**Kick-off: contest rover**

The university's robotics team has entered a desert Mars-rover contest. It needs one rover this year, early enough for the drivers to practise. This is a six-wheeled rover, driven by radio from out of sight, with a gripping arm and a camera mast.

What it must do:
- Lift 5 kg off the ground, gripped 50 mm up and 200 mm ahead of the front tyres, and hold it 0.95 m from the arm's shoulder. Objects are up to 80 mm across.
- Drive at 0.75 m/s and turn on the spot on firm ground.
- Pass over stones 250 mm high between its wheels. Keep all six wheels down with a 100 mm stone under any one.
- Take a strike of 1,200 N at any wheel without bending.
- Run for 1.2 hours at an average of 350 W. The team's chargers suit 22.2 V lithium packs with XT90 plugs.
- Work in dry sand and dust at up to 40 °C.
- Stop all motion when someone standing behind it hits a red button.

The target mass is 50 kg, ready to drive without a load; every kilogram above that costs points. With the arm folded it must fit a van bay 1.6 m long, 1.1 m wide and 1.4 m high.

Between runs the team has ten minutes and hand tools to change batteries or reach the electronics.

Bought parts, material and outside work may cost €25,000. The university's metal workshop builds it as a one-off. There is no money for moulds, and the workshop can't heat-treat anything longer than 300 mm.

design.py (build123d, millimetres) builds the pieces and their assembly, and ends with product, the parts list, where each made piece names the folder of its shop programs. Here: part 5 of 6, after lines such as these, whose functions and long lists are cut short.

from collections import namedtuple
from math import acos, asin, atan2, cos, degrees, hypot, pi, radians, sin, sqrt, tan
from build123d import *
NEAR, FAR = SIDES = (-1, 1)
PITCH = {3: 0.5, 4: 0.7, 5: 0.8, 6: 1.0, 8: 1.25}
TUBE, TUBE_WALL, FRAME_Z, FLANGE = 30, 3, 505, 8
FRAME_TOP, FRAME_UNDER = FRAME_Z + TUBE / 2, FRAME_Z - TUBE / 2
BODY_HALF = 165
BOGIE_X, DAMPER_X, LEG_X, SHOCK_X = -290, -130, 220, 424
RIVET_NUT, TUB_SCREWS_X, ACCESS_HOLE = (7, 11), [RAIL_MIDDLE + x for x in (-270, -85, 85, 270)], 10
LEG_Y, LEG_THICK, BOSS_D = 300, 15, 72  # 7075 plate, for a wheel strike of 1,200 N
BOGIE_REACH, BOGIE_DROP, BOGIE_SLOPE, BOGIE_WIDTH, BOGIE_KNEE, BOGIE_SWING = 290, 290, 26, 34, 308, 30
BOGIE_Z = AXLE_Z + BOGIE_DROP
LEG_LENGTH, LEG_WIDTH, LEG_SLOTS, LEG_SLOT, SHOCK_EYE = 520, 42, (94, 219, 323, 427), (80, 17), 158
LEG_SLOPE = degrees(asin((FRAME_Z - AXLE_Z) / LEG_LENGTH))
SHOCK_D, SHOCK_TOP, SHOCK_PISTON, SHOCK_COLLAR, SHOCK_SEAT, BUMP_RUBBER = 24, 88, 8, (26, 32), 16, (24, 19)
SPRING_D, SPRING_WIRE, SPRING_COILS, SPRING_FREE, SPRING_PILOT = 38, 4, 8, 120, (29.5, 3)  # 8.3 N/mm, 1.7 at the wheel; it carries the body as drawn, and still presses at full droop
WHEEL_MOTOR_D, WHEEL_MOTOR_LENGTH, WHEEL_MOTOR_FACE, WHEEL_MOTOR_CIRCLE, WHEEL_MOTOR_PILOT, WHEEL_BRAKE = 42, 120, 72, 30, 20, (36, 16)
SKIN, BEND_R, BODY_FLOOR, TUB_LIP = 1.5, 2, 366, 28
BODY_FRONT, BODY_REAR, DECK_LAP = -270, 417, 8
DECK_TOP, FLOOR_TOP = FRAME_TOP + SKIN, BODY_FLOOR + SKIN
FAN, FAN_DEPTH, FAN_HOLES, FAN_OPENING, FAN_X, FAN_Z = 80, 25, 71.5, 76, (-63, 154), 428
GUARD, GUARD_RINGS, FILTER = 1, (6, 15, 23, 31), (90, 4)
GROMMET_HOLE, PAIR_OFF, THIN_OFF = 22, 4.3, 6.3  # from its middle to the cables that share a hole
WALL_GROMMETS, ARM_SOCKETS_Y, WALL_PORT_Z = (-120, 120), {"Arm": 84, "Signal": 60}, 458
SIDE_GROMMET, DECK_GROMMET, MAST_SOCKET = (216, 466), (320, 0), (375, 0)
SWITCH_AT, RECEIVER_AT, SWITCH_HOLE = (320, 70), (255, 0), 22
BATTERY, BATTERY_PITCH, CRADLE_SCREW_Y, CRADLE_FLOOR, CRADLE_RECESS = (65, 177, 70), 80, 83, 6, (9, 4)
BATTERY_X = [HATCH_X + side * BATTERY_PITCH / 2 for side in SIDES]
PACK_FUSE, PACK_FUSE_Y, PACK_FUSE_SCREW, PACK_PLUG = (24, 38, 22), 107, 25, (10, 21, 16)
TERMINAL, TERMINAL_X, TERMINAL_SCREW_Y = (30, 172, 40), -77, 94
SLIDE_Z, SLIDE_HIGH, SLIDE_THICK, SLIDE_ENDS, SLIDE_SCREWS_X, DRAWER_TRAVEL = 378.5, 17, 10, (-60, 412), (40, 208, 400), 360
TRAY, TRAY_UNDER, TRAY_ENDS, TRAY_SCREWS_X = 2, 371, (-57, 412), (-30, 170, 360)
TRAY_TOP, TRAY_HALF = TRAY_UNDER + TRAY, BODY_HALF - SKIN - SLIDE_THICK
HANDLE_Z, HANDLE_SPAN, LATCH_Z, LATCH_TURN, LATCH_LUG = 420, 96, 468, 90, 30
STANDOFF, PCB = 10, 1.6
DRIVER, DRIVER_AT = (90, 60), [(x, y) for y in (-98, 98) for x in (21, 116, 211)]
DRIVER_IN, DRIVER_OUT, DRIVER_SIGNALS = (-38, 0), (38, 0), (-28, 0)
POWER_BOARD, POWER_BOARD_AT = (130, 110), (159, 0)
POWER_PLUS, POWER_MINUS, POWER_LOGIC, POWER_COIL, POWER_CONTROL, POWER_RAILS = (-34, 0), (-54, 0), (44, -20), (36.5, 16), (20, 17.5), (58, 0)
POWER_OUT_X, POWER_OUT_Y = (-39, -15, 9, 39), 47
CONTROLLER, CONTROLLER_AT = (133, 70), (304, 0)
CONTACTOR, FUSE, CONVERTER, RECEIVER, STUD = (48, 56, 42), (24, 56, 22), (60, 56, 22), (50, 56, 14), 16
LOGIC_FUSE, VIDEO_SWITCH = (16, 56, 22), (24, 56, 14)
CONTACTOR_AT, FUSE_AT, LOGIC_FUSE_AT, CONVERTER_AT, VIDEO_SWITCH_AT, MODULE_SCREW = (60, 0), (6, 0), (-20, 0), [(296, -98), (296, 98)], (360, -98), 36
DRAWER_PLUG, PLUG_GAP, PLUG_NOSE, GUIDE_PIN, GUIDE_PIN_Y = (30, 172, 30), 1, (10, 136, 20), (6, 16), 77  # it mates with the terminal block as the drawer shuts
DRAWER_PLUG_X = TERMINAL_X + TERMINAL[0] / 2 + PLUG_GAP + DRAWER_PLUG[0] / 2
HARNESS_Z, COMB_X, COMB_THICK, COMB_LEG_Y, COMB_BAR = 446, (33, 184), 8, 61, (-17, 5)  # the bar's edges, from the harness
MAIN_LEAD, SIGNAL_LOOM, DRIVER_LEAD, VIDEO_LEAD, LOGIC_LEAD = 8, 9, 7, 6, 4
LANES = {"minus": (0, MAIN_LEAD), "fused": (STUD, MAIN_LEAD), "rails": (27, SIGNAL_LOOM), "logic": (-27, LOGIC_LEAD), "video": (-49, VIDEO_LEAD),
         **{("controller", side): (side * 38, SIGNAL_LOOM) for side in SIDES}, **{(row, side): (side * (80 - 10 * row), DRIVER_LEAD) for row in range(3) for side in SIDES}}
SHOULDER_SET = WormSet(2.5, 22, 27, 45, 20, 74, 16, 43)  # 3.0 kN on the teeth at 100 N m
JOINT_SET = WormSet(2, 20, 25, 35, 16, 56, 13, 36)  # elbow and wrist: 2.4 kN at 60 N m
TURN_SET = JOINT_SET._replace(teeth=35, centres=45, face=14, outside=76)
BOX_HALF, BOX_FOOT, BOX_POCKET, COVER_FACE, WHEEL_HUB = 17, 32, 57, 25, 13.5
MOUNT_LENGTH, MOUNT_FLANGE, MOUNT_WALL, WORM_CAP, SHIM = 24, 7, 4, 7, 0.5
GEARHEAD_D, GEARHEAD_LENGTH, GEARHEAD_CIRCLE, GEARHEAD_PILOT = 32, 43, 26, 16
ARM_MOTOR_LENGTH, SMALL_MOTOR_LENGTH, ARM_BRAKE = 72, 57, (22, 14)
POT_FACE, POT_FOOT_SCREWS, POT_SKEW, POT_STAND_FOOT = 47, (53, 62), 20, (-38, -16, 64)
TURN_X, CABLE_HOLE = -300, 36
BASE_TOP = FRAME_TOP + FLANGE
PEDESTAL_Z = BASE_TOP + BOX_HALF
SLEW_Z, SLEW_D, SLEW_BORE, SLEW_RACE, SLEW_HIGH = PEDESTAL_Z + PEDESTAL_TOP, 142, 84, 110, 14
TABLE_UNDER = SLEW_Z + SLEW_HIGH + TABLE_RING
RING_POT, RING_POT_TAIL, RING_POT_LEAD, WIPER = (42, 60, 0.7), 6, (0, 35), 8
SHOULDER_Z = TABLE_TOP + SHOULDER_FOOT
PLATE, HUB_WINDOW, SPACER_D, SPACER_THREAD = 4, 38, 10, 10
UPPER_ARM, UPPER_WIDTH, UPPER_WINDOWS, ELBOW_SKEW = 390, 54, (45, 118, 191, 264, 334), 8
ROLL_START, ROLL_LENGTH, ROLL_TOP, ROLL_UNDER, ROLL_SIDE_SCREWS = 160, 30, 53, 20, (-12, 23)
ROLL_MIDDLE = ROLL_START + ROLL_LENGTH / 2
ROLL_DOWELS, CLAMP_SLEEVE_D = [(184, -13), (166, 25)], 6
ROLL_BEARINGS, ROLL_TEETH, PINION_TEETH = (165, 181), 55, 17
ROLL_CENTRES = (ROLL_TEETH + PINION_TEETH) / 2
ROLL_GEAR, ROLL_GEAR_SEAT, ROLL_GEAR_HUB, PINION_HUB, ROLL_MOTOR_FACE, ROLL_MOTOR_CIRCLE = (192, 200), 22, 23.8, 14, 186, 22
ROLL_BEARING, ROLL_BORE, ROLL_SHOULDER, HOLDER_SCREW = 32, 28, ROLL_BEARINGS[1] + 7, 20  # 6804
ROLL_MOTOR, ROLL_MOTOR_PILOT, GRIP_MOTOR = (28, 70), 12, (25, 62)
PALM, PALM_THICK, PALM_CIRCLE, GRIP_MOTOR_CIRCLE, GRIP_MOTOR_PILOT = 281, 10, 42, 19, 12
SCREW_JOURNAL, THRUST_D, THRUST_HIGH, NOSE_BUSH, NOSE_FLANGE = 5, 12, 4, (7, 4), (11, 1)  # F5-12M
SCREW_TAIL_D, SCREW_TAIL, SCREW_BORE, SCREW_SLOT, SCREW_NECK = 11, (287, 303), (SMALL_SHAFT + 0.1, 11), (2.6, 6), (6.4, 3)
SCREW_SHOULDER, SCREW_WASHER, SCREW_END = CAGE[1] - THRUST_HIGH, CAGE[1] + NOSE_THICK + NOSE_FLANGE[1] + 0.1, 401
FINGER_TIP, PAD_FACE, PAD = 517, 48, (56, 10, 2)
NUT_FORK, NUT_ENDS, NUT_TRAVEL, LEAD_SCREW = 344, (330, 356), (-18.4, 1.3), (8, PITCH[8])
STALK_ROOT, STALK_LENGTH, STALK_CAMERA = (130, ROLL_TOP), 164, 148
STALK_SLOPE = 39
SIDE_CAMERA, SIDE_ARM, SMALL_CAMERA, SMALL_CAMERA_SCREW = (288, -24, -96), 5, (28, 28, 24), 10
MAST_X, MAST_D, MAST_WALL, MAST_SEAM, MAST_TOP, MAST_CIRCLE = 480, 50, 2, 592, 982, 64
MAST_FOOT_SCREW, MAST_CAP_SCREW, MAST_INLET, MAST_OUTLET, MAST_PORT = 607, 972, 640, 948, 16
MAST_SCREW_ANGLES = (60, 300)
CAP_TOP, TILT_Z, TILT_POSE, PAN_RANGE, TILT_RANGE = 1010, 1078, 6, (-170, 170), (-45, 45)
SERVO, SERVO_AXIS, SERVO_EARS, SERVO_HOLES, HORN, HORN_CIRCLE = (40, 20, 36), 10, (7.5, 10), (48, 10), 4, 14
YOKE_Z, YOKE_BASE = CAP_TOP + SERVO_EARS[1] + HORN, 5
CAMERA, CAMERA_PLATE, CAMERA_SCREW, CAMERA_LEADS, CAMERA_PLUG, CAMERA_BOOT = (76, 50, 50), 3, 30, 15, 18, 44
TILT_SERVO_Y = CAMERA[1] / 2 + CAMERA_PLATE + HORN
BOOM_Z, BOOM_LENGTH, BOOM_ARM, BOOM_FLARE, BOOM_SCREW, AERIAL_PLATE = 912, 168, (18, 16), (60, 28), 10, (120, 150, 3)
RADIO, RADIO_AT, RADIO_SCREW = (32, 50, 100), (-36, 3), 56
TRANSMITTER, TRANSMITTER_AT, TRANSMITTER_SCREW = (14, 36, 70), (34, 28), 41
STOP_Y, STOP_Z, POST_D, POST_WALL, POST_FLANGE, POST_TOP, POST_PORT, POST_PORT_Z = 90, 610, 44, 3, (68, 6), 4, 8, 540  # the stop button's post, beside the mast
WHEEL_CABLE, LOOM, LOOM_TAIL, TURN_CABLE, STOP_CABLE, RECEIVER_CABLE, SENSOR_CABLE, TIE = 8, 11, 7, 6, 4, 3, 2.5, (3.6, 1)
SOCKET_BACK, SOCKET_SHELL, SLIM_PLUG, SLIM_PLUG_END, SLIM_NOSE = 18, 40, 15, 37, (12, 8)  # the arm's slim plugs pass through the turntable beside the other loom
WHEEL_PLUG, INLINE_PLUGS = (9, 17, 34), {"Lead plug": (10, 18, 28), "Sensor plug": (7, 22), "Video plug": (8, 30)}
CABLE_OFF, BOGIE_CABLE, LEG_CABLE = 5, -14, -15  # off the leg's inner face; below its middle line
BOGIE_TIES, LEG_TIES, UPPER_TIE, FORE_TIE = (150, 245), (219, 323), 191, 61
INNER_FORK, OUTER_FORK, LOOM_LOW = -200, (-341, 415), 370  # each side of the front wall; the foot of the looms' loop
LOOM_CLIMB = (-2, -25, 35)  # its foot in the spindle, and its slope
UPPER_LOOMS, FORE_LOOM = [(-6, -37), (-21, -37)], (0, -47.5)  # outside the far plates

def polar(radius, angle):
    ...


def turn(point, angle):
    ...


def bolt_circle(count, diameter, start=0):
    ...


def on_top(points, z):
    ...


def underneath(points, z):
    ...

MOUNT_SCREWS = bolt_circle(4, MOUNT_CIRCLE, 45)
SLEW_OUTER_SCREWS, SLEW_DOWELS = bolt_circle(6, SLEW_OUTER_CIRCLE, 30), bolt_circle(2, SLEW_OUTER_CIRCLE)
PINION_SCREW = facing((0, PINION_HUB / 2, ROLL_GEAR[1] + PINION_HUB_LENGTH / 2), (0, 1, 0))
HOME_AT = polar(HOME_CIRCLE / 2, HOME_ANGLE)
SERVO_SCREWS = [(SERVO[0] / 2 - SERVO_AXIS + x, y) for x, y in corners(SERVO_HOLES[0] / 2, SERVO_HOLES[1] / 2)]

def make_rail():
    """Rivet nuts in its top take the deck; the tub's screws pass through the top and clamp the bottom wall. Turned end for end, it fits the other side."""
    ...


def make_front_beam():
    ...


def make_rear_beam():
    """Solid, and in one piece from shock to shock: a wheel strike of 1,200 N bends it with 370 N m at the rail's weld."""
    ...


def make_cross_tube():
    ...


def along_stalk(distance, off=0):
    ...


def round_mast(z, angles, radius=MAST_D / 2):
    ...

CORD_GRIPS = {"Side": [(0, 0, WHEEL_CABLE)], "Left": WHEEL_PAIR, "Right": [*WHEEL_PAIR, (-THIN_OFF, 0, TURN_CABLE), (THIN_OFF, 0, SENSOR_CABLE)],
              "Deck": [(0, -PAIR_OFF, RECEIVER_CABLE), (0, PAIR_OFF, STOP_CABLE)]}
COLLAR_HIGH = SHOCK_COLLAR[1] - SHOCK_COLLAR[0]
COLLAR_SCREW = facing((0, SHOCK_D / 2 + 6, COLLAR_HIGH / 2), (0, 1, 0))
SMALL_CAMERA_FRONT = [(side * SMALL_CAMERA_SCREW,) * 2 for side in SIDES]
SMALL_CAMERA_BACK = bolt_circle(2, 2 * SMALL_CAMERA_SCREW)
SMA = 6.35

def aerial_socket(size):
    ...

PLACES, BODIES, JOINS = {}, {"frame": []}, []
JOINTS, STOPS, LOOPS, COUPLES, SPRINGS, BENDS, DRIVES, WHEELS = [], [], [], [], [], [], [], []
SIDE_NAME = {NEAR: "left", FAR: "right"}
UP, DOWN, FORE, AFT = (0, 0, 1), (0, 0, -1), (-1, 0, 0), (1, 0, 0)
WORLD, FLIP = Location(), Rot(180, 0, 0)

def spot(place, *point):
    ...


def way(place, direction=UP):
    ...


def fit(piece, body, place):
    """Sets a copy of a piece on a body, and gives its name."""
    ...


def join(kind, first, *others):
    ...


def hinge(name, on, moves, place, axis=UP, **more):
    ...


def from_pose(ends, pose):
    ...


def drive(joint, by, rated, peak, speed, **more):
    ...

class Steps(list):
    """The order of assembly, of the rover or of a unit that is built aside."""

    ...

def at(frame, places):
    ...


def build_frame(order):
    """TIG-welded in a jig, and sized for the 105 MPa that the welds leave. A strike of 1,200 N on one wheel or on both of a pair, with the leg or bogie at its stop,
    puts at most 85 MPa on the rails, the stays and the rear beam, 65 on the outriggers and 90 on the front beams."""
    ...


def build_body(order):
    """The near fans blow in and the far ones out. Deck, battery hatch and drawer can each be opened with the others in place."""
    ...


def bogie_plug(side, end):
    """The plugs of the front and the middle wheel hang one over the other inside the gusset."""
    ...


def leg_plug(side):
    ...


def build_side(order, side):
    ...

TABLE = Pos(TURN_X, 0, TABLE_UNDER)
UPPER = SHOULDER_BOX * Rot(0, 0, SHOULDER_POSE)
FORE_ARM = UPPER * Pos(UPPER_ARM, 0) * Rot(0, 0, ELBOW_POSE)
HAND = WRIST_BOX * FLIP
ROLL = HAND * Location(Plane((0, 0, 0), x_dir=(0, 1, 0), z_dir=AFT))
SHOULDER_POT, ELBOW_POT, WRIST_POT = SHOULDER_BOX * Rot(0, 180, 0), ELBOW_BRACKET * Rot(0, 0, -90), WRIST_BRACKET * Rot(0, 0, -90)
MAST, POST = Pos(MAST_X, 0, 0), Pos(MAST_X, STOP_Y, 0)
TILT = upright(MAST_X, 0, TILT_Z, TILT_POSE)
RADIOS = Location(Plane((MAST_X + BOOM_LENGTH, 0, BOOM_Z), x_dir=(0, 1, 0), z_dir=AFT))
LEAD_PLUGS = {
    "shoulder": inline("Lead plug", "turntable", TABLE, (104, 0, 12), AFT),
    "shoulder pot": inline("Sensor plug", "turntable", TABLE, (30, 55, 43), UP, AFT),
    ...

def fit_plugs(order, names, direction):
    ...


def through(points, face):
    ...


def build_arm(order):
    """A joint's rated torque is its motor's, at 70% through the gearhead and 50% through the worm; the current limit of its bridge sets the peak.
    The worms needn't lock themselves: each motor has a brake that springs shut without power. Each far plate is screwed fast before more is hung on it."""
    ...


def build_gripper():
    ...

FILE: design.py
def build_hand(order):
    steps, along = Steps(), lambda z: ROLL * Pos(0, 0, z)
    housing = steps.add("Roll housing", "hand", ROLL, 10)
    join("glue", housing, steps.add("Home switch", "hand", along(ROLL_START) * Pos(*HOME_AT), 35, DOWN))
    face = along(ROLL_MOTOR_FACE) * Pos(ROLL_CENTRES, 0)
    motor = steps.put([fit("Roll motor", "hand", face), fit("Roll motor shaft", "roll pinion", face)], way(ROLL, DOWN), 50)
    steps.screws("Countersunk screw M3x10", "hand", at(face, on_top(bolt_circle(2, ROLL_MOTOR_CIRCLE, 90), 4)))
    pinion = steps.add("Roll pinion", "roll pinion", ROLL * Pos(ROLL_CENTRES, 0), 20)
    steps.screws("Set screw M3x3", "roll pinion", [ROLL * Pos(ROLL_CENTRES, 0) * PINION_SCREW])
    unit = Steps()
    spindle = unit.add("Roll spindle", "gripper", ROLL, 10)
    unit.unit("gripper", build_gripper(), way(ROLL), 70)
    unit.screws("Cap screw M4x16", "gripper", at(ROLL, underneath(bolt_circle(3, PALM_CIRCLE), PALM - 7)))
    gear = unit.add("Roll gear", "gripper", ROLL, 42, DOWN)
    join("press", gear, spindle)
    join("glue", gear, unit.add("Magnet 6x3", "gripper", along(ROLL_GEAR[0]) * Pos(*HOME_AT), 35, DOWN))
    steps.unit("roll spindle", unit, way(ROLL), 50)
    steps.bearing("6804", along(ROLL_BEARINGS[1]), ("hand", None), ("gripper", spindle), 32, DOWN)
    steps.add("Bearing spacer", "hand", ROLL, 25, DOWN)
    steps.bearing("6804", along(ROLL_BEARINGS[0]), ("hand", None), ("gripper", spindle), 15, DOWN)
    join("snap", spindle, steps.add("Circlip 20", "gripper", along(ROLL_BEARINGS[0] - 1.25), 8, DOWN))
    holder = steps.add("Slip ring holder", "hand", ROLL, 8, DOWN)
    steps.screws("Button screw M3x10", "hand", at(ROLL, underneath(bolt_circle(2, 2 * HOLDER_SCREW, 90), ROLL_START - 4)))
    stator, rotor = steps.put([fit("Slip ring", "hand", ROLL), fit("Slip ring rotor", "gripper", ROLL)], way(ROLL, DOWN), 28)
    join("glue", stator, holder)  # with silicone, which peels when the slip ring is changed
    join("glue", rotor, spindle)
    order.unit("roll drive", steps, way(ROLL), 80)
    outside, (low, high) = COVER_FACE + PLATE, ROLL_SIDE_SCREWS
    order.pressed("Dowel 4x10", "hand", at(HAND, through(ROLL_DOWELS, outside - 10)), housing)
    order.screws("Button screw M4x12", "hand", [HAND * Pos(ROLL_MIDDLE, low, outside)])
    hinge("gripper roll", "hand", "gripper", along(ROLL_MIDDLE))
    hinge("roll pinion", "hand", "roll pinion", face)
    COUPLES.append({"follows": "roll pinion", "drive": "gripper roll", "ratio": -ROLL_TEETH / PINION_TEETH, "between": [pinion, gear]})
    drive("gripper roll", motor, 6, 9, 120, brake=True)

    steps = Steps()
    steps.add("Camera stalk", "hand", HAND, 10)
    steps.add("Small camera", "hand", STALK_EYE, 10)
    steps.screws("Button screw M3x10", "hand", at(STALK_EYE, underneath(SMALL_CAMERA_BACK, -SMALL_CAMERA[2] - 4)))
    order.unit("upper camera", steps, way(HAND, (0, 1, 0)), 45)
    steps = Steps()
    steps.add("Side camera arm", "hand", HAND, 10)
    steps.add("Small camera", "hand", SIDE_EYE, 15, DOWN)
    steps.screws("Button screw M3x10", "hand", at(SIDE_EYE, on_top(SMALL_CAMERA_FRONT, 3)))
    order.unit("side camera", steps, way(HAND, DOWN), 20)
    # Steel sleeves take the screws' load past the nylon brackets
    for length, screw, feet in ((3 + SIDE_ARM, 20, underneath([(ROLL_MIDDLE, low), (ROLL_MIDDLE, high)], -outside)), (3, 16, on_top([(ROLL_MIDDLE, high)], outside))):
        order.screws(f"Clamp sleeve 6x{length}", "hand", at(HAND, feet))
        order.screws("Washer M4", "hand", [HAND * foot * Pos(0, 0, length) for foot in feet], 5)
        order.screws(f"Button screw M4x{screw}", "hand", [HAND * foot * Pos(0, 0, length + 0.8) for foot in feet])


STALK_EYE = HAND * Location(Plane((*along_stalk(STALK_CAMERA, -SMALL_CAMERA[2]), 0), x_dir=UP, z_dir=(*polar(1, STALK_SLOPE - 90), 0)))
SIDE_EYE = HAND * Location(Plane(SIDE_CAMERA, x_dir=(0, 1, 0), z_dir=AFT))
PAN_SERVO = Pos(MAST_X, 0, YOKE_Z - HORN) * Rot(0, 0, 90)
TILT_SERVO = Location(Plane((MAST_X, -TILT_SERVO_Y, TILT_Z), x_dir=DOWN, z_dir=(0, 1, 0)))


def build_stop(order):
    steps = Steps()
    post = steps.add("Stop post", "frame", POST, 10)
    steps.add("Stop button", "frame", POST * Pos(0, 0, STOP_Z), 40)
    steps.add("Panel nut M22", "frame", POST * Pos(0, 0, STOP_Z - POST_TOP) * FLIP, 95)
    join("snap", post, *steps.screws("Post grommet", "frame", at(POST, round_mast(POST_PORT_Z, [180], POST_D / 2)), 8))
    order.unit("stop button", steps, UP, 20)
    order.screws("Button screw M5x14", "frame", at(POST, on_top(MOUNT_SCREWS, FRAME_TOP + POST_FLANGE[1])), 130)


def build_mast(order):
    order.add("Mast foot", "frame", MAST, 10)
    order.screws("Button screw M5x14", "frame", at(MAST, on_top(bolt_circle(4, MAST_CIRCLE, 45), FRAME_TOP + 6)))
    tube = order.add("Mast tube", "frame", MAST, 35)
    join("snap", tube, *order.screws("Mast grommet", "frame", at(MAST, round_mast(MAST_INLET, [180]) + round_mast(MAST_OUTLET, [180])), 8))
    order.screws("Button screw M4x6", "frame", at(MAST, round_mast(MAST_FOOT_SCREW, MAST_SCREW_ANGLES)))
    order.add("Antenna boom", "frame", MAST * Pos(0, 0, BOOM_Z), 90)
    order.screws("Cap screw M4x65", "frame", at(MAST, round_mast(BOOM_Z, [270], MAST_D / 2 + 4)))
    order.screws("Locknut M4", "frame", at(MAST, round_mast(BOOM_Z, [90], MAST_D / 2 + 4)), 10)
    order.add("Radio plate", "frame", RADIOS, 10)
    thick = AERIAL_PLATE[2]
    order.screws("Tapping screw 2.9x13", "frame", at(RADIOS, on_top(bolt_circle(2, BOOM_SCREW), thick)))
    for name, size, point, reach in (("Data", RADIO, RADIO_AT, RADIO_SCREW), ("Video", TRANSMITTER, TRANSMITTER_AT, TRANSMITTER_SCREW)):
        place = RADIOS * Pos(*point, thick)
        order.add(f"{name} radio", "frame", place, 10)
        order.screws("Button screw M3x6", "frame", at(place, on_top([(0, side * reach) for side in SIDES], 3)))
        order.add(f"{name} antenna", "frame", Pos(spot(place * aerial_socket(size))), 10)
    fit_plugs(order, ["tilt", "camera", "Data", "Video"], (0, -1, 0))
    fit_plugs(order, ["pan"], UP)
    order.add("Mast cap", "frame", MAST, 25)
    order.screws("Tapping screw 2.9x9.5", "frame", at(MAST, round_mast(MAST_CAP_SCREW, MAST_SCREW_ANGLES)))
    servo = order.put([fit("Servo", "frame", PAN_SERVO), fit("Servo horn", "yoke", PAN_SERVO)], UP, 32)
    order.screws("Tapping screw 2.9x9.5", "frame", at(PAN_SERVO, on_top(SERVO_SCREWS, -SERVO_EARS[0])))
    order.add("Camera yoke", "yoke", MAST, 10)
    order.screws("Button screw M3x8", "yoke", at(PAN_SERVO, on_top(bolt_circle(2, HORN_CIRCLE), HORN + YOKE_BASE)))
    hinge("pan", "frame", "yoke", PAN_SERVO, range=list(PAN_RANGE))
    drive("pan", servo, 1, 2, 60)
    horn = TILT * Pos(0, 0, TILT_SERVO_Y) * FLIP
    servo = order.put([fit("Servo", "yoke", TILT_SERVO), fit("Servo horn", "camera", horn)], (0, -1, 0), 20)
    order.screws("Tapping screw 2.9x9.5", "yoke", at(TILT_SERVO, underneath(SERVO_SCREWS, -SERVO_EARS[1])))
    plate = horn * Pos(0, 0, HORN)
    order.add("Camera plate", "camera", plate, 10)
    order.screws("Countersunk screw M3x6", "camera", at(plate, on_top(bolt_circle(2, HORN_CIRCLE), CAMERA_PLATE)))
    order.put([fit("Camera shell", "camera", TILT), fit("Camera", "camera", TILT), fit("Camera terminal", "camera", TILT)], UP, 50)
    order.screws("Button screw M3x8", "camera", at(plate, underneath(bolt_circle(2, 2 * CAMERA_SCREW), 0)))
    hinge("tilt", "yoke", "camera", TILT, range=from_pose(TILT_RANGE, TILT_POSE))
    drive("tilt", servo, 1, 2, 60)


def build_rover():
    """Screws and nuts without a nylon insert are set with medium thread-locker."""
    order = Steps()
    build_frame(order)
    build_body(order)
    for side in SIDES:
        build_side(order, side)
    build_arm(order)
    build_hand(order)
    build_stop(order)
    build_mast(order)
    return order


def copies(piece, shape):
    return [place * shape for place in PLACES[piece]]


# ---------------------------------------------------------------- what each piece is

AL, AL_SHEET, AL_STRONG, STEEL, STAINLESS = "aluminium 6061-T6", "aluminium 5052-H32", "aluminium 7075-T6", "alloy steel 42CrMo4", "stainless steel 303"
RED, WHITE, BRIGHT, DARK = "#a81414 paint", "white paint", "aluminium", "#2c3036 paint"
WHITE_PLASTIC, BLACK_PLASTIC, YELLOW_PLASTIC, GREEN_PLASTIC = "white plastic", "black plastic", "#e0b020 plastic", "#3c8a46 plastic"

# 42CrMo4 is bought quenched and tempered, to a yield of 750 MPa.
MADE = [
    (AL, WHITE, ["Rail", "Cross tube", "Frame stay", "Mast plate", "Mast rib", "Stop post", "Mast foot", "Mast tube", "Turntable plate", "Radio plate"]),
    (AL, RED, ["Front beam", "Rear beam", "Outrigger", "Beam flange", "Star flange", "Pivot flange", "Arm base", "Turntable ring"]),
    (AL_STRONG, RED, ["Gusset", "Bogie", "Rear leg"]),
    (AL, BRIGHT, ["Pivot housing", "Cross cap", "Motor tube", "Inner rim", "Outer rim", "Gearbox cover", "Worm cap", "Motor mount", "Pedestal",
                  "Turntable spindle", "Upper arm plate", "Forearm plate", "Hand plate", "Upper arm brace", "Forearm spacer", "Roll housing", "Bearing spacer",
                  "Cage plate", "Camera plate"]),
    (AL, "black aluminium", ["Bearing ring"]),
    (AL, DARK, ["Worm housing", "Shoulder housing", "Shoulder cheek"]),
    (AL_STRONG, BRIGHT, ["Strut cross", "Drive dog", "Wheel hub", "Roll spindle", "Palm", "Nose plate", "Finger bar", "Finger link"]),
    (AL_SHEET, WHITE, ["Tub", "Front wall", "Deck", "Left panel", "Right panel", "Battery hatch", "Drawer front"]),
    (AL_SHEET, BRIGHT, ["Drawer tray", "Pot bracket", "Pot stand"]),
    (STEEL, "zinc steel", ["Pivot pin", "Strut sleeve", "Axle", "Pitch shaft", "Shoulder shaft", "Shoulder hub", "Forearm hub"]),
    (STEEL, "steel", ["Clutch ring"]),
    (STAINLESS, "stainless steel", ["Roll pinion", "Lead screw", "Tip sleeve"]),
    ("acetal (POM)", BLACK_PLASTIC, ["Spider", "Loom bush"]),
    ("spring steel", "zinc steel", ["Shock spring"]),
    ("brass C360", "brass", ["Roll gear", "Grip nut"]),
    ("PETG", BLACK_PLASTIC, ["Battery cradle", "Cable comb", "Slip ring holder"]),
    ("PA12", WHITE_PLASTIC, ["Camera stalk", "Mast cap", "Antenna boom"]),
    ("PA12", "#d8dcec plastic", ["Side camera arm"]),
    ("PA12", "#d0d0d0 plastic", ["Fingertip"]),
    ("PA12", "#a81414 plastic", ["Camera yoke"]),
    ("rubber", "grey rubber", ["Finger pad"]),
    ("FR4", "green", ["Driver board", "Power board"]),
]
TOOL_POINT = spot(ROLL, 0, 0, FINGER_TIP - PAD[0] / 2)
SCREW_STANDARDS = {"Cap screw": "ISO4762", "Button screw": "ISO7380", "Countersunk screw": "ISO10642", "Set screw": "ISO4026", "Tapping screw": "TAPPING",
                   "Dowel": "ISO2338", "Clinch nut": "CLINCH", "Standoff": "STANDOFF", "Washer": "ISO7089", "Locknut": "ISO10511", "Magnet": "MAGNET"}


def thread(size, pitch, start, end, male=False):
    return {"male": male, "d": size, "pitch": pitch, "from": list(start), "to": list(end)}


def tapped(places, size, depth):
    return [thread(size, PITCH[size], spot(place), spot(place, 0, 0, -depth)) for place in places]


def bought(name, material, finish, grams, threads=None, **more):
    return {"bought": name, "material": material, "finish": finish, "grams": grams, **({"threads": threads} if threads else {}), **more}


def arm_motor(axis, ratio, watts, grams):
    name = f"32 mm DC motor 24 V {watts} W with {ratio}:1 planetary gearhead, encoder and power-off brake 24 V 0.2 Nm"
    return {f"{axis} gearhead": bought(name, "steel", "blackened steel", 195, tapped(on_top(bolt_circle(4, GEARHEAD_CIRCLE), 0), 3, 8)),
            f"{axis} motor shaft": bought(name, "steel", "steel", 13), f"{axis} motor": bought(name, "steel", "zinc steel", grams)}


def bought_worm(gears, grams):
    return bought(f"case-hardened and ground worm, module {gears.module:g}, one start, {gears.worm_d} mm, with its journals", "steel", "steel", grams)


def bought_wheel(gears, grams):
    return bought(f"throated worm wheel of aluminium bronze CuAl10Ni5Fe4, module {gears.module:g}, {gears.teeth} teeth", "bronze", "bronze", grams)

def bought_pieces():
    wheel_motor = "42 mm DC motor 24 V 150 W with 91:1 planetary gearhead, 12 mm keyed shaft, encoder and power-off brake 24 V 0.4 Nm"
    roll_motor = "28 mm DC motor 24 V 20 W with 93:1 planetary gearhead, 8 mm keyed shaft, encoder and power-off brake 24 V 0.05 Nm"
    grip_motor, servo = "25 mm DC motor 24 V 15 W with 53:1 planetary gearhead, 6 mm shaft with cross pin, and encoder", "standard multi-turn servo 6 V 2 Nm with disc horn"
    damper = "through-rod hydraulic damper with swivel clamp, 14 mm rod of 42CrMo4, 130 mm stroke, end buffers for 6 kN"
    shock, slide_name = "bicycle coil shock, 165 mm long, 48 mm stroke", "17 mm ball slide, 470 mm"
    slew, pot, slip = "aluminium slewing ring 84x142x14", "conductive-plastic potentiometer 10k, 340 degrees, 6 mm shaft with a flat", "22 mm capsule slip ring, 12 ways of 2 A"
    fan, latch, camera = "80 mm fan 12 V 2 W", "quarter-turn latch with wing knob, 22 mm", "box camera 12 V 3 W with zoom lens"
    angular, thin, thrust = "angular contact ball bearing 7001 AC 12x28x8", "sealed ball bearing 6810-2RS 50x65x7", "thrust ball bearing F5-12M 5x12x4"
    hatch_hinge, pack_fuse = "friction hinge 40 mm, 3.5 Nm, with a stop at 90 degrees", "bolt-down fuse 40 A in a holder with XT90 socket and plug"
    slim = {"Arm": "push-pull connector 15 mm with straight plug, 6 ways of 12 A", "Signal": "push-pull connector 15 mm with straight plug, 26 ways of 2 A"}
    mast = "circular connector 22 mm with straight plug, 19 ways of 5 A"
    panel_thread = lambda length, size=SWITCH_HOLE: [thread(size, 1, (0, 0, 0), (0, 0, -length), True)]
    sma = lambda size: [thread(SMA, 0.706, spot(aerial_socket(size)), spot(aerial_socket(size), 0, 0, 6), True)]
    whip = [thread(SMA, 0.706, (0, 0, 0), (0, 0, 7))]
    return {
        "Thin nut M16": {"bought": "ISO4035 M16x1.5"},
        **{f"Bearing {number} {ring} ring": {"bought": f"BEARING {number}"} for number in ("6004", "6002", "6804") for ring in ("inner", "outer")},
        "Bearing 7001 inner ring": bought(angular, "steel", "steel", 7), "Bearing 7001 outer ring": bought(angular, "steel", "steel", 14),
        "Bearing 6810 inner ring": bought(thin, "steel", "steel", 20), "Bearing 6810 outer ring": bought(thin, "steel", "steel", 32),
        "Thrust bearing shaft washer": bought(thrust, "steel", "steel", 1.2), "Thrust bearing housing washer": bought(thrust, "steel", "steel", 0.7),
        "Rivet nut M5": bought("knurled blind rivet nut M5 with flush head", "steel", "zinc steel", 1.7, tapped([Pos(0, 0, -4)], 5, RIVET_NUT[1] - 4)),
        "Conical washer M4": bought("conical spring washer DIN 6796 M4", "spring steel", "blackened steel", 0.4),
        "Stop pin": bought("hardened dowel pin ISO 8734 6x24", "steel", "steel", 5),
        "Mast grommet": bought(f"split rubber grommet for a {MAST_PORT} mm hole", "rubber", "black rubber", 1),
        "Post grommet": bought(f"rubber cord grip grommet for an {POST_PORT} mm hole, cable of {STOP_CABLE} mm", "rubber", "black rubber", 0.4),
        "Shim": bought("shim DIN 988 20x28, 0.5 mm, picked in steps of 0.05 for the worm's end play", "steel", "steel", 1.2),
        **{f"Clamp sleeve 6x{length}": bought(f"spacer sleeve 4.3x6x{length}", "steel", "zinc steel", length / 10) for length in (3, 3 + SIDE_ARM)},
        **{f"{name} felt": bought(f"oiled felt ring {size}", "felt", "grey fabric", 1) for name, size in (("Top", "77x84x4"), ("Foot", "30x36x8"))},
        "Shoulder worm": bought_worm(SHOULDER_SET, 173), "Worm": bought_worm(JOINT_SET, 131),
        "Shoulder wheel": bought_wheel(SHOULDER_SET, 520), "Joint wheel": bought_wheel(JOINT_SET, 255), "Turntable wheel": bought_wheel(TURN_SET, 227),
        "Ring potentiometer": bought("membrane ring potentiometer 10k, 42x60, 350 degrees", "plastic", "dark grey plastic", 2),
        "Wiper": bought("spring wiper M4 with acetal tip", "brass", "nickel", 0.6, [thread(4, PITCH[4], (0, 0, 1.5), (0, 0, WIPER), True)]),
        "Home switch": bought("Hall switch 5 V in a 4 mm barrel", "stainless steel", "stainless steel", 3),
        **{f"{name} tie": bought(f"cable tie 3.6x{length}", "PA6", BLACK_PLASTIC, 0.4, flexible=True) for name, length in (("Bogie", 100), ("Leg", 120), ("Upper arm", 160), ("Forearm", 110))},
        "Panel nut M22": bought("panel nut M22x1", "brass", "nickel", 8, [thread(SWITCH_HOLE, 1, (0, 0, 0), (0, 0, 4))]),
        "Panel nut M15": bought("panel nut M15x1", "brass", "nickel", 2.5, [thread(SLIM_PLUG, 1, (0, 0, 0), (0, 0, 3))]),
        "Panel nut M10": bought("panel nut M10x0.75", "brass", "nickel", 1.5, [thread(10, 0.75, (0, 0, 0), (0, 0, 2.5))]),
        "Circlip 42": bought("circlip DIN 472 42x1.75", "spring steel", "blackened steel", 5, flexible=True),
        "Circlip 20": bought("circlip DIN 471 20x1.2", "spring steel", "blackened steel", 1.3),
        "Key 5x25": bought("parallel key DIN 6885 A 5x5x25", "steel", "steel", 5),
        **{f"{name} cord grip": bought(f"split cord grip grommet for a 22 mm hole, cables of {' + '.join(str(d) for *_, d in ways)} mm", "rubber", "black rubber", 2)
           for name, ways in CORD_GRIPS.items()},
        "Pivot bush": bought("flanged polymer bush 20x23x16.5", "acetal (POM)", "dark grey plastic", 3),
        "Nose bush": bought("flanged polymer bush 5x7x5", "acetal (POM)", "dark grey plastic", 0.2),
        "Tyre": bought("chevron tyre 240x120 with foam insert and bead-lock ring", "rubber", "#303032 rubber", 760),
        "Wheel motor": bought(wheel_motor, "steel", "zinc steel", 850, tapped(on_top(bolt_circle(4, WHEEL_MOTOR_CIRCLE), 0), 3, 8)),
        "Wheel motor shaft": bought(wheel_motor, "steel", "steel", 42),
        "Damper tube": bought(damper, "aluminium", "aluminium", 130), "Damper rod": bought(damper, "steel", "chrome", 400), "Damper buffer": bought(damper, "rubber", "black rubber", 1),
        "Shock body": bought(shock, "aluminium", "black paint", 80, [thread(SHOCK_D, 1, (11, 0, 0), (50, 0, 0), True)]), "Shock rod": bought(shock, "steel", "chrome", 70),
        "Bump rubber": bought(shock, "rubber", "black rubber", 5),
        "Spring collar": bought("spring preload collar M24x1", "aluminium", "aluminium", 15,
                                [thread(SHOCK_D, 1, (0, 0, 0), (0, 0, COLLAR_HIGH + SPRING_PILOT[1])), *tapped([COLLAR_SCREW], 3, 6)]),
        "Fan": bought(fan, "PBT", BLACK_PLASTIC, 75), "Fan motor": bought(fan, "steel", "grey plastic", 5),
        "Fan guard": bought("stamped finger guard 80 mm", "steel", "black paint", 20),
        "Filter mat": bought(f"filter mat {FILTER[0]}x{FILTER[1]} with a self-adhesive hook-and-loop ring", "felt", "black fabric", 3),
        "Battery": bought("lithium polymer battery 22.2 V 12 Ah with protection board and thermistor", "plastic", "#20409a plastic", 1660),
        "Pack fuse": bought(pack_fuse, "plastic", BLACK_PLASTIC, 35), "Pack plug": bought(pack_fuse, "PA6", YELLOW_PLASTIC, 8),
        "Fixed leaf": bought(hatch_hinge, "zinc", "black paint", 30), "Moving leaf": bought(hatch_hinge, "zinc", "black paint", 22),
        **{f"{name} socket": bought(kind, "brass", "nickel", 15, panel_thread(12, SLIM_PLUG)) for name, kind in slim.items()},
        **{f"{name} plug": bought(kind, "brass", "nickel", 22) for name, kind in slim.items()},
        "Mast socket": bought(mast, "zinc", "nickel", 25, panel_thread(14)), "Mast plug": bought(mast, "plastic", BLACK_PLASTIC, 30),
        "Lead plug": bought("keyed in-line plug and socket, 6 ways of 8 A and 18 for signals", "PA6", YELLOW_PLASTIC, 9),
        "Sensor plug": bought("keyed in-line plug and socket 7 mm, 6 ways of 3 A", "PA6", BLACK_PLASTIC, 2),
        "Video plug": bought("keyed in-line plug and socket 8 mm, for video and 12 V", "PA6", YELLOW_PLASTIC, 3),
        "Wheel plug": bought("keyed in-line plug and socket, 2 ways of 30 A and 6 for signals", "PA6", YELLOW_PLASTIC, 10),
        "Battery strap": bought("hook-and-loop strap 20 mm", "fabric", "black fabric", 8, flexible=True),
        "Terminal block": bought("terminal block with blind-mate drawer socket, 100 ways: 4 of 80 A, 24 of 15 A and 72 for signals", "PA6", GREEN_PLASTIC, 220),
        "Drawer plug": bought("floating blind-mate drawer plug, 100 ways: 4 of 80 A, 24 of 15 A and 72 for signals", "PA6", GREEN_PLASTIC, 130),
        "Controller": bought("STM32 controller board with Ethernet, 5 V 2 W", "FR4", "#e8e8e8 plastic", 70),
        "Contactor": bought("DC contactor 24 V coil 100 A, with terminal caps", "plastic", BLACK_PLASTIC, 260),
        "Main fuse": bought("bolt-down fuse 80 A in a holder with terminal caps", "plastic", BLACK_PLASTIC, 45),
        "Logic fuse": bought("blade fuse 10 A in a bolt-down holder", "plastic", BLACK_PLASTIC, 20),
        "Video switch": bought("three-way video switch 5 V", "plastic", BLACK_PLASTIC, 20),
        "12 V converter": bought("DC-DC converter 24 V to 12 V 5 A", "aluminium", "aluminium", 110),
        "6 V converter": bought("DC-DC converter 24 V to 6 V 5 A", "aluminium", "aluminium", 110),
        "Satellite receiver": bought("satellite receiver with compass, 5 V", "plastic", WHITE_PLASTIC, 45),
        "Stop button": bought("latching mushroom stop button 22 mm, 24 V 3 A", "plastic", "red plastic", 45, panel_thread(14)),
        "Main switch": bought("battery isolator switch 22 mm, 24 V 100 A", "plastic", BLACK_PLASTIC, 70, panel_thread(14)),
        "Slide rail": bought(slide_name, "steel", "zinc steel", 130, tapped(on_top([(x, 0) for x in SLIDE_SCREWS_X], SLIDE_THICK), 4, 4)),
        "Slide runner": bought(slide_name, "steel", "zinc steel", 100, tapped(underneath([(x, 0) for x in TRAY_SCREWS_X], 0), 3, 5.9)),
        "Drawer handle": bought("bow handle 96 mm", "aluminium", "aluminium", 28, tapped(underneath(bolt_circle(2, HANDLE_SPAN), 0), 4, 10)),
        "Latch housing": bought(latch, "zinc", "chrome", 25, panel_thread(10.5)), "Latch spindle": bought(latch, "zinc", BLACK_PLASTIC, 20, tapped(underneath([(0, 0)], -13.8), 4, 10)),
        "Latch cam": bought("latch cam 33 mm", "steel", "zinc steel", 14), "Hatch cam": bought("cranked latch cam 33 mm", "steel", "zinc steel", 16),
        "Slewing ring inner": bought(slew, "aluminium", "white paint", 190),
        "Slewing ring outer": bought(slew, "aluminium", "white paint", 230, tapped(on_top(SLEW_OUTER_SCREWS, SLEW_HIGH), 6, SLEW_HIGH - 1)),
        **arm_motor("Turntable", 38, 60, 270), **arm_motor("Shoulder", 103, 100, 355), **arm_motor("Elbow", 103, 60, 270), **arm_motor("Wrist", 66, 60, 270),
        "Potentiometer": bought(pot, "plastic", "dark grey plastic", 14, [thread(10, 0.75, (0, 0, 0), (0, 0, -5), True)]), "Potentiometer shaft": bought(pot, "steel", "steel", 5),
        "Roll motor": bought(roll_motor, "steel", "dark grey paint", 230, tapped(on_top(bolt_circle(2, ROLL_MOTOR_CIRCLE, 90), 0), 3, 8)),
        "Roll motor shaft": bought(roll_motor, "steel", "steel", 13),
        "Grip motor": bought(grip_motor, "steel", "zinc steel", 110, tapped(on_top(bolt_circle(2, GRIP_MOTOR_CIRCLE, 90), 0), 3, 8)),
        "Grip motor shaft": bought(grip_motor, "steel", "steel", 7),
        "Slip ring": bought(slip, "plastic", BLACK_PLASTIC, 12), "Slip ring rotor": bought(slip, "plastic", BLACK_PLASTIC, 3),
        "Small camera": bought("miniature camera 12 V 1 W", "plastic", BLACK_PLASTIC, 25, tapped(on_top(SMALL_CAMERA_FRONT, 0) + underneath(SMALL_CAMERA_BACK, -SMALL_CAMERA[2]), 3, 8)),
        "Camera shell": bought(camera, "aluminium", "aluminium", 70, tapped(on_top(bolt_circle(2, 2 * CAMERA_SCREW), CAMERA[1] / 2), 3, 6.5)),
        "Camera": bought(camera, "plastic", BLACK_PLASTIC, 140), "Camera terminal": bought(camera, "PA6", GREEN_PLASTIC, 3),
        "Servo": bought(servo, "plastic", BLACK_PLASTIC, 55), "Servo horn": bought(servo, "aluminium", "aluminium", 5, tapped(on_top(bolt_circle(2, HORN_CIRCLE), HORN), 3, 3.5)),
        "Data radio": bought("data radio 2.4 GHz 12 V 6 W", "aluminium", "black paint", 150, sma(RADIO)),
        "Video radio": bought("video transmitter 12 V 5 W", "aluminium", "#7a1820 paint", 50, sma(TRANSMITTER)),
        "Data antenna": bought("SMA rod antenna 165 mm", "plastic", BLACK_PLASTIC, 18, whip), "Video antenna": bought("SMA rod antenna 225 mm", "plastic", BLACK_PLASTIC, 24, whip),
    }


def list_pieces():
    pieces = {name: {"folder": name.lower().replace(" ", "_"), "material": material, "finish": finish} for material, finish, names in MADE for name in names}
    pieces["Grip nut"]["threads"] = [thread(*LEAD_SCREW, (0, 0, NUT_ENDS[0]), (0, 0, NUT_ENDS[1]))]
    pieces["Lead screw"]["threads"] = [thread(*LEAD_SCREW, (0, 0, SCREW_TAIL[1] + SCREW_NECK[1]), (0, 0, SCREW_SHOULDER), True),
                                       thread(SCREW_JOURNAL, PITCH[SCREW_JOURNAL], (0, 0, SCREW_WASHER), (0, 0, SCREW_END), True)]
    pieces.update(bought_pieces())
    for name in PLACES:
        kind, _, size = name.rpartition(" ")
        if kind in SCREW_STANDARDS:
            pieces[name] = {"bought": f"{SCREW_STANDARDS[kind]} {size}", "finish": "zinc steel"}
    return pieces


# ---------------------------------------------------------------- cables

PALE, BLACK_WIRE, RED_WIRE = "light grey rubber", "black rubber", "red rubber"
TERMINAL_TOP = FLOOR_TOP + TERMINAL[2]
BOARD_TOP = TRAY_UNDER + STANDOFF + PCB
ROOF_Z = 483  # the body's cables run under the frame, and the drawer's harness passes below them


def via(body, frame, *points):
    return [(body, Vector(spot(frame, *point))) for point in points]


def fixed(*points):
    return via("frame", WORLD, *points)


def cable(diameter, finish, corners, bend=0):
    """A cable past the corners of its way, each rounded to the radius bend or to what the straights beside it allow.
    A corner without a body lies on a joint's axis, where the cable keeps its length as the joint turns."""
    legs = [b - a for (_, a), (_, b) in zip(corners, corners[1:])]
    cuts = [0, *(max(bend, 3.6 * diameter) * tan(radians(u.get_angle(v)) / 2) for u, v in zip(legs, legs[1:])), 0]
    fits = [1, *(min(1, leg.length / (a + b or 1)) for leg, a, b in zip(legs, cuts, cuts[1:])), 1]
    cuts = [cut * min(fits[k : k + 2]) for k, cut in enumerate(cuts)]
    stations = []
    for k, leg in enumerate(legs):
        heading = leg.normalized()
        for (body, corner), reach in ((corners[k], cuts[k]), (corners[k + 1], -cuts[k + 1])):
            body, point = body or corners[k][0] or corners[k + 1][0], corner + heading * reach
            if not stations or (point - Vector(stations[-1][1])).length > 2:
                stations.append([body, [round(v, 2) for v in point], [round(v, 4) for v in heading]])
    return {"d": diameter, "finish": finish, "through": stations}


def into(name, straight):
    piece, body, place = LEAD_PLUGS[name]
    return via(body, place, *((0, 0, -INLINE_PLUGS[piece][-1] / 2 - more) for more in (straight, 0)[not straight:]))


def out_of(name, straight, off=0):
    piece, body, place = LEAD_PLUGS[name]
    return via(body, place, *((0, off, INLINE_PLUGS[piece][-1] / 2 + more) for more in (straight, 0)[not straight:][::-1]))


def front_row(y, z):
    return fixed((TERMINAL_X - 8, y, TERMINAL_TOP), (TERMINAL_X - 8, y, z))


def rear_row(way, z):
    return fixed((TERMINAL_X + 8, 9 * way, TERMINAL_TOP), (TERMINAL_X + 8, 9 * way, z))


def wheel_cables(side):
    """Up the inner face of each leg, with a bow of slack over its pivot, to the wheel's own plug; and from there into the body."""
    word, inside, back = SIDE_NAME[side], side * (LEG_Y - CABLE_OFF), side * (LEG_Y + LEG_THICK + WHEEL_MOTOR_FACE - WHEEL_MOTOR_LENGTH - WHEEL_BRAKE[1])
    bow, port_y, half = back - side * 28, side * WALL_GROMMETS[-1], WHEEL_PLUG[2] / 2
    for way in SIDES:
        x, z, plug = way * BOGIE_REACH, WALL_PORT_Z + PAIR_OFF * way, bogie_plug(side, way)
        limb = [(way * u, inside, v) for u, v in (turn((reach, BOGIE_CABLE), -BOGIE_SLOPE) for reach in (310, 80))]
        leg = via(f"{word} bogie", Pos(BOGIE_X, 0, BOGIE_Z), (x, back, -BOGIE_DROP), (x, bow, -BOGIE_DROP), (x, bow, 60 - BOGIE_DROP), (x, inside, 115 - BOGIE_DROP), *limb)
        window = fixed((BOGIE_X + 42 * way, side * 292, z + 14), (BOGIE_X - 2 + 7 * way, side * 264, z + 12))
        yield cable(WHEEL_CABLE, PALE, leg + window + via("frame", plug, (0, 0, half + 16), (0, 0, half)))
        wall = fixed((BOGIE_X - 12, port_y, z), (-175, port_y, z), (-150, side * (50 + 5 * way), z))
        yield cable(WHEEL_CABLE, PALE, via("frame", plug, (0, 0, -half)) + wall + front_row(side * (50 + 5 * way), z)[::-1])
    leg = via(f"{word} rear leg", Pos(LEG_X, 0, FRAME_Z) * Rot(0, LEG_SLOPE, 0), (LEG_LENGTH, back, 0), (LEG_LENGTH, bow, 0), (LEG_LENGTH - 60, bow, -10),
              (LEG_LENGTH - 130, inside, LEG_CABLE), (130, inside, LEG_CABLE))
    (x, z), plug = SIDE_GROMMET, leg_plug(side)
    yield cable(WHEEL_CABLE, PALE, leg + via("frame", plug, (0, 0, half + 45), (0, 0, half)))
    wall = fixed((x, side * 185, z), (x, side * 118, z), (x - 70, side * 118, ROOF_Z), (0, side * 54, ROOF_Z))
    yield cable(WHEEL_CABLE, PALE, via("frame", plug, (0, 0, -half)) + wall + rear_row(6 * side, ROOF_Z)[::-1])


def in_slot(x, y):
    """On the looms' climb out of the spindle, under the shoulder's housing and potentiometer."""
    foot_y, foot_z, slope = LOOM_CLIMB
    return x, y, foot_z + (y - foot_y) * tan(radians(slope))


def motor_tail(gears, length):
    return gears.end + MOUNT_LENGTH + GEARHEAD_LENGTH + length + ARM_BRAKE[1]


def pot_lead(body, frame):
    return via(body, frame * Pos(0, 0, POT_FACE + SKIN), (0, 30, 6.5), (0, 14, 6.5))


def loom_fork(side, x, z):
    """Where a loom divides for its two plugs."""
    return x, side * sum(ARM_SOCKETS_Y.values()) / 2, z


def arm_loom(side):
    """From its fork it hangs in a loop that takes the turntable's twist, rises through bush and spindle, and bows out to the shoulder's axis."""
    x, (u, v), (foot_y, foot_z, slope), fork = -side * (LOOM + 0.2) / 2, UPPER_LOOMS[side > 0], LOOM_CLIMB, loom_fork(side, *OUTER_FORK)
    twist, outer = fixed(fork, (*fork[:2], LOOM_LOW), (TURN_X + x, foot_y, LOOM_LOW)), 14 * (side == FAR)
    on_axis = in_slot(x, foot_y + (SHOULDER_Z - TABLE_UNDER - foot_z) / tan(radians(slope)) + 5 + outer)
    return twist + via("turntable", TABLE, in_slot(x, foot_y)) + via(None, TABLE, on_axis) + via("upper arm", UPPER, (75, u + 3, -118 - outer), (135, u, v))


def arm_cables():
    """Two looms: one for shoulder and elbow, one for the hand. The leads that leave a loom's sleeve fill under 60% of it."""
    for side in SIDES:
        inner, outer = loom_fork(side, INNER_FORK, WALL_PORT_Z), loom_fork(side, *OUTER_FORK)
        yield cable(LOOM, BLACK_WIRE, front_row(side * 30, WALL_PORT_Z) + fixed((-150, side * 30, WALL_PORT_Z), inner))
        for y in ARM_SOCKETS_Y.values():
            port = lambda x: (x, side * y, WALL_PORT_Z)
            yield cable(LOOM_TAIL, BLACK_WIRE, fixed(inner, port(BODY_FRONT + SOCKET_BACK + 14), port(BODY_FRONT + SOCKET_BACK)))
            yield cable(LOOM_TAIL, BLACK_WIRE, fixed(port(BODY_FRONT - SLIM_PLUG_END), port(outer[0]), outer))
    # The turntable's two cables cross over the looms, clear of the packs
    x, y, over, tail = TURN_X + TURN_SET.centres, WALL_GROMMETS[-1] - THIN_OFF, WALL_PORT_Z + 12, motor_tail(TURN_SET, SMALL_MOTOR_LENGTH)
    yield cable(TURN_CABLE, BLACK_WIRE, front_row(8, over) + fixed((-165, 8, over), (-190, y, over), (-215, y, WALL_PORT_Z), (BOGIE_X - 4, y, WALL_PORT_Z),
                                                                 (BOGIE_X - 4, y, 490), (BOGIE_X - 4, 210, PEDESTAL_Z), (x, 210, PEDESTAL_Z), (x, tail, PEDESTAL_Z)))
    y, (u, v) = WALL_GROMMETS[-1] + THIN_OFF, RING_POT_LEAD
    yield cable(SENSOR_CABLE, BLACK_WIRE, front_row(18, over) + fixed((-155, 18, over), (-182, y, over), (-215, y, WALL_PORT_Z), (BOGIE_X + 6, y, WALL_PORT_Z), (BOGIE_X + 6, y, ROOF_Z),
                                                                            (TURN_X + u, v, ROOF_Z), (TURN_X + u, v, BASE_TOP)))

    yield cable(LOOM, BLACK_WIRE, arm_loom(NEAR) + into("elbow", 0))
    branch, tail, high = via("turntable", TABLE, in_slot(LOOM / 2, 50)), motor_tail(SHOULDER_SET, ARM_MOTOR_LENGTH), SHOULDER_Z - TABLE_UNDER + SHOULDER_SET.centres
    yield cable(TURN_CABLE, BLACK_WIRE, branch + via("turntable", TABLE, (40, 42, 14)) + into("shoulder", 24))
    for side, finish in zip(SIDES, (RED_WIRE, BLACK_WIRE)):
        y, z = 4 * side, high + 5 * side
        yield cable(3.5, finish, out_of("shoulder", 48, -y) + via("turntable", TABLE, (tail + 12, y, 40), (tail + 12, y, z), (tail, y, z)))
    yield cable(SENSOR_CABLE, BLACK_WIRE, branch + into("shoulder pot", 16), 15)
    yield cable(SENSOR_CABLE, BLACK_WIRE, out_of("shoulder pot", 16) + pot_lead("turntable", SHOULDER_POT), 15)
    yield cable(5, RED_WIRE, out_of("elbow", UPPER_WINDOWS[3] - UPPER_TIE - 35) + via("upper arm", UPPER, (UPPER_WINDOWS[3] + 2, 6, -11)))
    yield cable(SENSOR_CABLE, BLACK_WIRE, out_of("elbow", 12, -6) + via("upper arm", UPPER, (300, 5, -50)) + pot_lead("upper arm", ELBOW_POT), 15)

    elbow = via("upper arm", UPPER, (255, *UPPER_LOOMS[1]), (325, -40, -95)) + via(None, FORE_ARM, (0, 0, -105))
    fork, end = via("forearm", FORE_ARM, (75, *FORE_LOOM)), via("hand", HAND, (70, -32, 50))
    yield cable(LOOM, BLACK_WIRE, arm_loom(FAR) + into("hand", 0))
    yield cable(LOOM, BLACK_WIRE, out_of("hand", 0) + elbow + via("forearm", FORE_ARM, (38, *FORE_LOOM)) + fork)
    yield cable(LOOM - 1, BLACK_WIRE, fork + via("forearm", FORE_ARM, (112, *FORE_LOOM), (112, 100, -52)) + end)
    hand = lambda *points: via("hand", HAND, (57, 0, 48), (59, 0, 10), *points)
    yield cable(4, RED_WIRE, end + hand((124, 0, 4), (124, GEARHEAD_D / 2 - JOINT_SET.centres, 0)))
    yield cable(3.5, RED_WIRE, end + hand((68, 22, 4), (82, ROLL_CENTRES, 0), (ROLL_MOTOR_FACE - ROLL_MOTOR[1] - ARM_BRAKE[1], ROLL_CENTRES, 0)))
    yield cable(3, RED_WIRE, end + hand((105, 0, 0), (ROLL_START - 28, 0, 0)))
    yield cable(3, RED_WIRE, via("gripper", ROLL, (0, 0, ROLL_START + 10), (0, 0, PALM - GRIP_MOTOR[1])))
    yield cable(SENSOR_CABLE, BLACK_WIRE, end + hand((110, *HOME_AT), (ROLL_START, *HOME_AT)))
    yield cable(SENSOR_CABLE, RED_WIRE, end + hand((59, -4, -55)) + pot_lead("hand", WRIST_POT), 15)

    # The cameras' leads leave the loom on the forearm, and hang in loops of their own
    sag = lambda depth: fork + via("forearm", FORE_ARM, (100, 30, -56), (90, depth, -56)) + via("hand", HAND, (depth + 10, -70, 56), (75, -30, 58))
    yield cable(3, BLACK_WIRE, sag(120) + hand((106, 6, 18), (106, 62, 18), (*along_stalk(30, 7), 5), (*along_stalk(115, 7), 0), (*along_stalk(130, 22), 0),
                                               (*along_stalk(STALK_CAMERA, 22), 0), (*along_stalk(STALK_CAMERA), 0)), 25)
    x, y, z = SIDE_CAMERA
    yield cable(3, BLACK_WIRE, sag(140) + hand((112, 0, -8), (140, 0, -45), (185, 8, -45), (225, -8, -72), (x - 45, y, z), (x - SMALL_CAMERA[2], y, z)), 30)


def mast_cables():
    """The loom climbs inside the tube, threaded from below by its leads' small plugs; the leads hang in loops that let the head turn.
    Between plug and head, the tilt servo's lead and the camera's supply are long enough to wrap round the mast at each end of pan and tilt."""
    x, inside, face, low = MAST_SOCKET[0], MAST_X + 15, MAST_X - MAST_D / 2, DECK_TOP - SOCKET_BACK - 3.6 * LOOM
    yield cable(LOOM, BLACK_WIRE, rear_row(0, ROOF_Z) + fixed((x - 125, 0, ROOF_Z), (x - 60, 0, low), (x, 0, low), (x, 0, DECK_TOP - SOCKET_BACK)))
    yield cable(LOOM, BLACK_WIRE, fixed((x, 0, DECK_TOP + SOCKET_SHELL), (x, 0, MAST_INLET), (inside, 0, MAST_INLET), (inside, 0, MAST_OUTLET), (face - 2, 0, MAST_OUTLET)))
    for y, finish in ((-1.3, RED_WIRE), (1.3, BLACK_WIRE)):
        (_, low), (_, high) = into("pan", 0) + out_of("pan", 0)
        yield cable(2.5, finish, via("frame", MAST, (-MAST_D / 2 - 2, y, MAST_OUTLET), (0, y, MAST_OUTLET), (0, y, low.Z)))
        yield cable(2.5, finish, via("frame", MAST, (0, y, high.Z), (0, y, YOKE_Z - HORN - SERVO[2])))
    out = lambda *points: via("frame", MAST, (-MAST_D / 2 - 2, 0, MAST_OUTLET), (-MAST_D / 2 - 22, 0, MAST_OUTLET), *points)
    for name, finish, size, point in (("Data", RED_WIRE, RADIO, RADIO_AT), ("Video", BLACK_WIRE, TRANSMITTER, TRANSMITTER_AT)):
        low = LEAD_PLUGS[name][2].position.Z
        plug = via("frame", RADIOS * Pos(*point, AERIAL_PLATE[2]), (size[1] / 2 - 6, low - BOOM_Z - point[1], 10), (size[1] / 2 - 6, -size[2] / 2 - 22, 10))
        yield cable(3, finish, out((-45, -40, low + 85)) + into(name, 30), 60)
        yield cable(3, finish, out_of(name, 28) + plug, 60)
    servo = via("yoke", TILT_SERVO, (SERVO[0] - SERVO_AXIS + 25, 0, -30), (SERVO[0] - SERVO_AXIS, 0, -30))
    yield cable(3, RED_WIRE, out() + into("tilt", 44), 60)
    yield cable(3, RED_WIRE, out_of("tilt", 85) + via("frame", MAST, (112, -62, 1010)) + servo, 60)
    camera = lambda off, *reaches: via("camera", TILT, *((CAMERA[0] / 2 + reach, off, 0) for reach in reaches))
    yield cable(3, PALE, out((-35, -40, 915), (70, -40, 925), (165, -10, 1010)) + camera(CAMERA_LEADS, 100, CAMERA_BOOT), 90)
    yield cable(2.5, BLACK_WIRE, out((-50, -50, 880)) + into("camera", 45), 60)
    yield cable(2.5, BLACK_WIRE, out_of("camera", 100) + via("frame", MAST, (135, -45, 1070)) + camera(-CAMERA_LEADS, 58, CAMERA_PLUG), 60)


def plug(board, socket):
    return board[0] + socket[0], board[1] + socket[1], BOARD_TOP


def jumper(diameter, finish, start, end, higher=0, past=()):
    """An arch between two plugs in the drawer; past lists the corners on its way."""
    top = max(start[2], end[2]) + 3.6 * diameter + 6 + higher
    return cable(diameter, finish, via("drawer", WORLD, start, *((x, y, top) for x, y in (start[:2], *past, end[:2])), end))


def lane(name, finish, start, end):
    """Up from start, along its lane over the boards and through the combs, and down to the plug at end."""
    y, diameter = LANES[name]
    rise = [(*start[:2], start[2] + 14), (start[0] + 12, y, HARNESS_Z)] if start[1] != y else [(*start[:2], HARNESS_Z)]
    fall = [(*end[:2], end[2] + 2 * diameter)] if end[1] != y else []
    return cable(diameter, finish, via("drawer", WORLD, start, *rise, (end[0], y, HARNESS_Z), *fall, end))


def body_cables():
    """Each pack plugs into its fuse's holder, and the leads from there arch high enough for the hatch to hang open."""
    for side, x in zip(SIDES, BATTERY_X):
        top, beside = BODY_FLOOR + PACK_FUSE[2], PACK_FUSE[0] / 4
        for pole, finish in zip(SIDES, (RED_WIRE, BLACK_WIRE)):
            u, y, rise = x + 5 * pole, PACK_FUSE_Y - beside, top + PACK_PLUG[2] + 18
            yield cable(5, finish, via("hatch", WORLD, (u, BATTERY[1] / 2 - 3, rise - 3), (u, y, rise - 3), (u, y, top + PACK_PLUG[2])))
            y, way, high = PACK_FUSE_Y + beside, 74 + 4 * pole + 8 * side, ROOF_Z - 4
            yield cable(6, finish, via("hatch", WORLD, (u, y, top), (u, y, top + 50)) + fixed((u + 15, way + 8, high)) + front_row(way, high)[::-1])
        hub = side * (BODY_HALF - SKIN - GUARD - FAN_DEPTH)
        yield cable(2.5, RED_WIRE, fixed((FAN_X[0], hub, FAN_Z), (FAN_X[0], hub - side * 11, FAN_Z)) + rear_row(9 * side, FAN_Z)[::-1])
        yield cable(2.5, RED_WIRE, fixed((FAN_X[1], hub, FAN_Z), (FAN_X[1], hub - side * 11, FAN_Z), (FAN_X[1] - 30, hub - side * 11, ROOF_Z), (0, side * 72, ROOF_Z))
                    + rear_row(8 * side, ROOF_Z)[::-1])
    (x, y), level = SWITCH_AT, DECK_TOP - 30
    for way, v in ((3, y - 4.5), (4, y + 4.5)):
        yield cable(MAIN_LEAD, RED_WIRE, rear_row(way, ROOF_Z) + fixed((x - 170, 9 * way, ROOF_Z), (x - 110, v, ROOF_Z), (x - 70, v, ROOF_Z), (x - 35, v, level), (x - 9, v, level)))
    x, y = DECK_GROMMET
    rise = lambda side, way, high: rear_row(way, ROOF_Z) + fixed((x - 60, 9 * way, ROOF_Z), (x, y + side * PAIR_OFF, ROOF_Z), (x, y + side * PAIR_OFF, DECK_TOP + high))
    yield cable(RECEIVER_CABLE, BLACK_WIRE, rise(NEAR, -3, 22) + fixed((x - 28, 0, DECK_TOP + 7), (RECEIVER_AT[0] + 25, 0, DECK_TOP + 7)))
    post = via("frame", POST, (-POST_D, 0, POST_PORT_Z), (0, 0, POST_PORT_Z), (0, 0, STOP_Z - 36))
    yield cable(STOP_CABLE, BLACK_WIRE, rise(FAR, 1.5, 24) + fixed((MAST_SOCKET[0], 40, DECK_TOP + 6)) + post)

def drawer_cables():
    """The harness lies still on its drawer, from the plug through two combs."""
    stud = lambda module, size, side: (module[0], side * STUD, TRAY_TOP + size[2] + 6)
    header = lambda x, side: (CONTROLLER_AT[0] + x, side * 28.5, BOARD_TOP + 8.4)
    video = lambda y: (VIDEO_SWITCH_AT[0], VIDEO_SWITCH_AT[1] + y, TRAY_TOP + VIDEO_SWITCH[2])
    way = lambda y: (DRAWER_PLUG_X, y, TRAY_TOP + DRAWER_PLUG[2])
    from_plug = lambda name, finish, end: lane(name, finish, way(LANES[name][0]), end)
    yield jumper(MAIN_LEAD, RED_WIRE, way(-STUD), stud(FUSE_AT, FUSE, NEAR))
    yield lane("fused", RED_WIRE, stud(FUSE_AT, FUSE, FAR), stud(CONTACTOR_AT, CONTACTOR, FAR))
    yield jumper(MAIN_LEAD, RED_WIRE, stud(CONTACTOR_AT, CONTACTOR, NEAR), plug(POWER_BOARD_AT, POWER_PLUS), -8)
    yield from_plug("minus", BLACK_WIRE, plug(POWER_BOARD_AT, POWER_MINUS))
    yield jumper(LOGIC_LEAD, RED_WIRE, stud(FUSE_AT, FUSE, FAR), stud(LOGIC_FUSE_AT, LOGIC_FUSE, FAR))
    yield lane("logic", RED_WIRE, stud(LOGIC_FUSE_AT, LOGIC_FUSE, NEAR), plug(POWER_BOARD_AT, POWER_LOGIC))
    yield from_plug("rails", BLACK_WIRE, plug(POWER_BOARD_AT, POWER_RAILS))
    yield from_plug("video", BLACK_WIRE, video(0))
    yield jumper(4, RED_WIRE, plug(POWER_BOARD_AT, POWER_CONTROL), header(-48, FAR))
    yield jumper(3, PALE, header(25, NEAR), video(16))
    yield jumper(3, BLACK_WIRE, (CONTACTOR_AT[0] + 16, 12, TRAY_TOP + CONTACTOR[2]), plug(POWER_BOARD_AT, POWER_COIL), -8)
    for k, board in enumerate(DRIVER_AT):
        side, row = SIDES[k // 3], k % 3
        yield from_plug((row, side), PALE, plug(board, DRIVER_OUT))
        yield jumper(DRIVER_LEAD, RED_WIRE, plug(POWER_BOARD_AT, (POWER_OUT_X[row], side * POWER_OUT_Y)), plug(board, DRIVER_IN), 10)
        past = [(x, side * (72 + 6 * row)) for x in (232 + 5 * row, board[0] - 5)]
        yield jumper(4, PALE, header(18 * row - 30, side), plug(board, DRIVER_SIGNALS), past=past)
    for side, (x, y) in zip(SIDES, CONVERTER_AT):
        yield from_plug(("controller", side), PALE, header(45, side))
        yield jumper(5, BLACK_WIRE, plug(POWER_BOARD_AT, (POWER_OUT_X[-1], side * POWER_OUT_Y)), (x - 22, y - side * 20, TRAY_TOP + CONVERTER[2]))


def list_cables():
    return [*wheel_cables(NEAR), *wheel_cables(FAR), *arm_cables(), *mast_cables(), *body_cables(), *drawer_cables()]


if __name__ == "__main__":
    order = build_rover()
    assembly = Compound(children=[
        *copies("Rail", make_rail()),  # Rail
        *copies("Cross tube", make_cross_tube()),  # Cross tube
        *copies("Front beam", make_front_beam()),  # Front beam
        *copies("Rear beam", make_rear_beam()),  # Rear beam
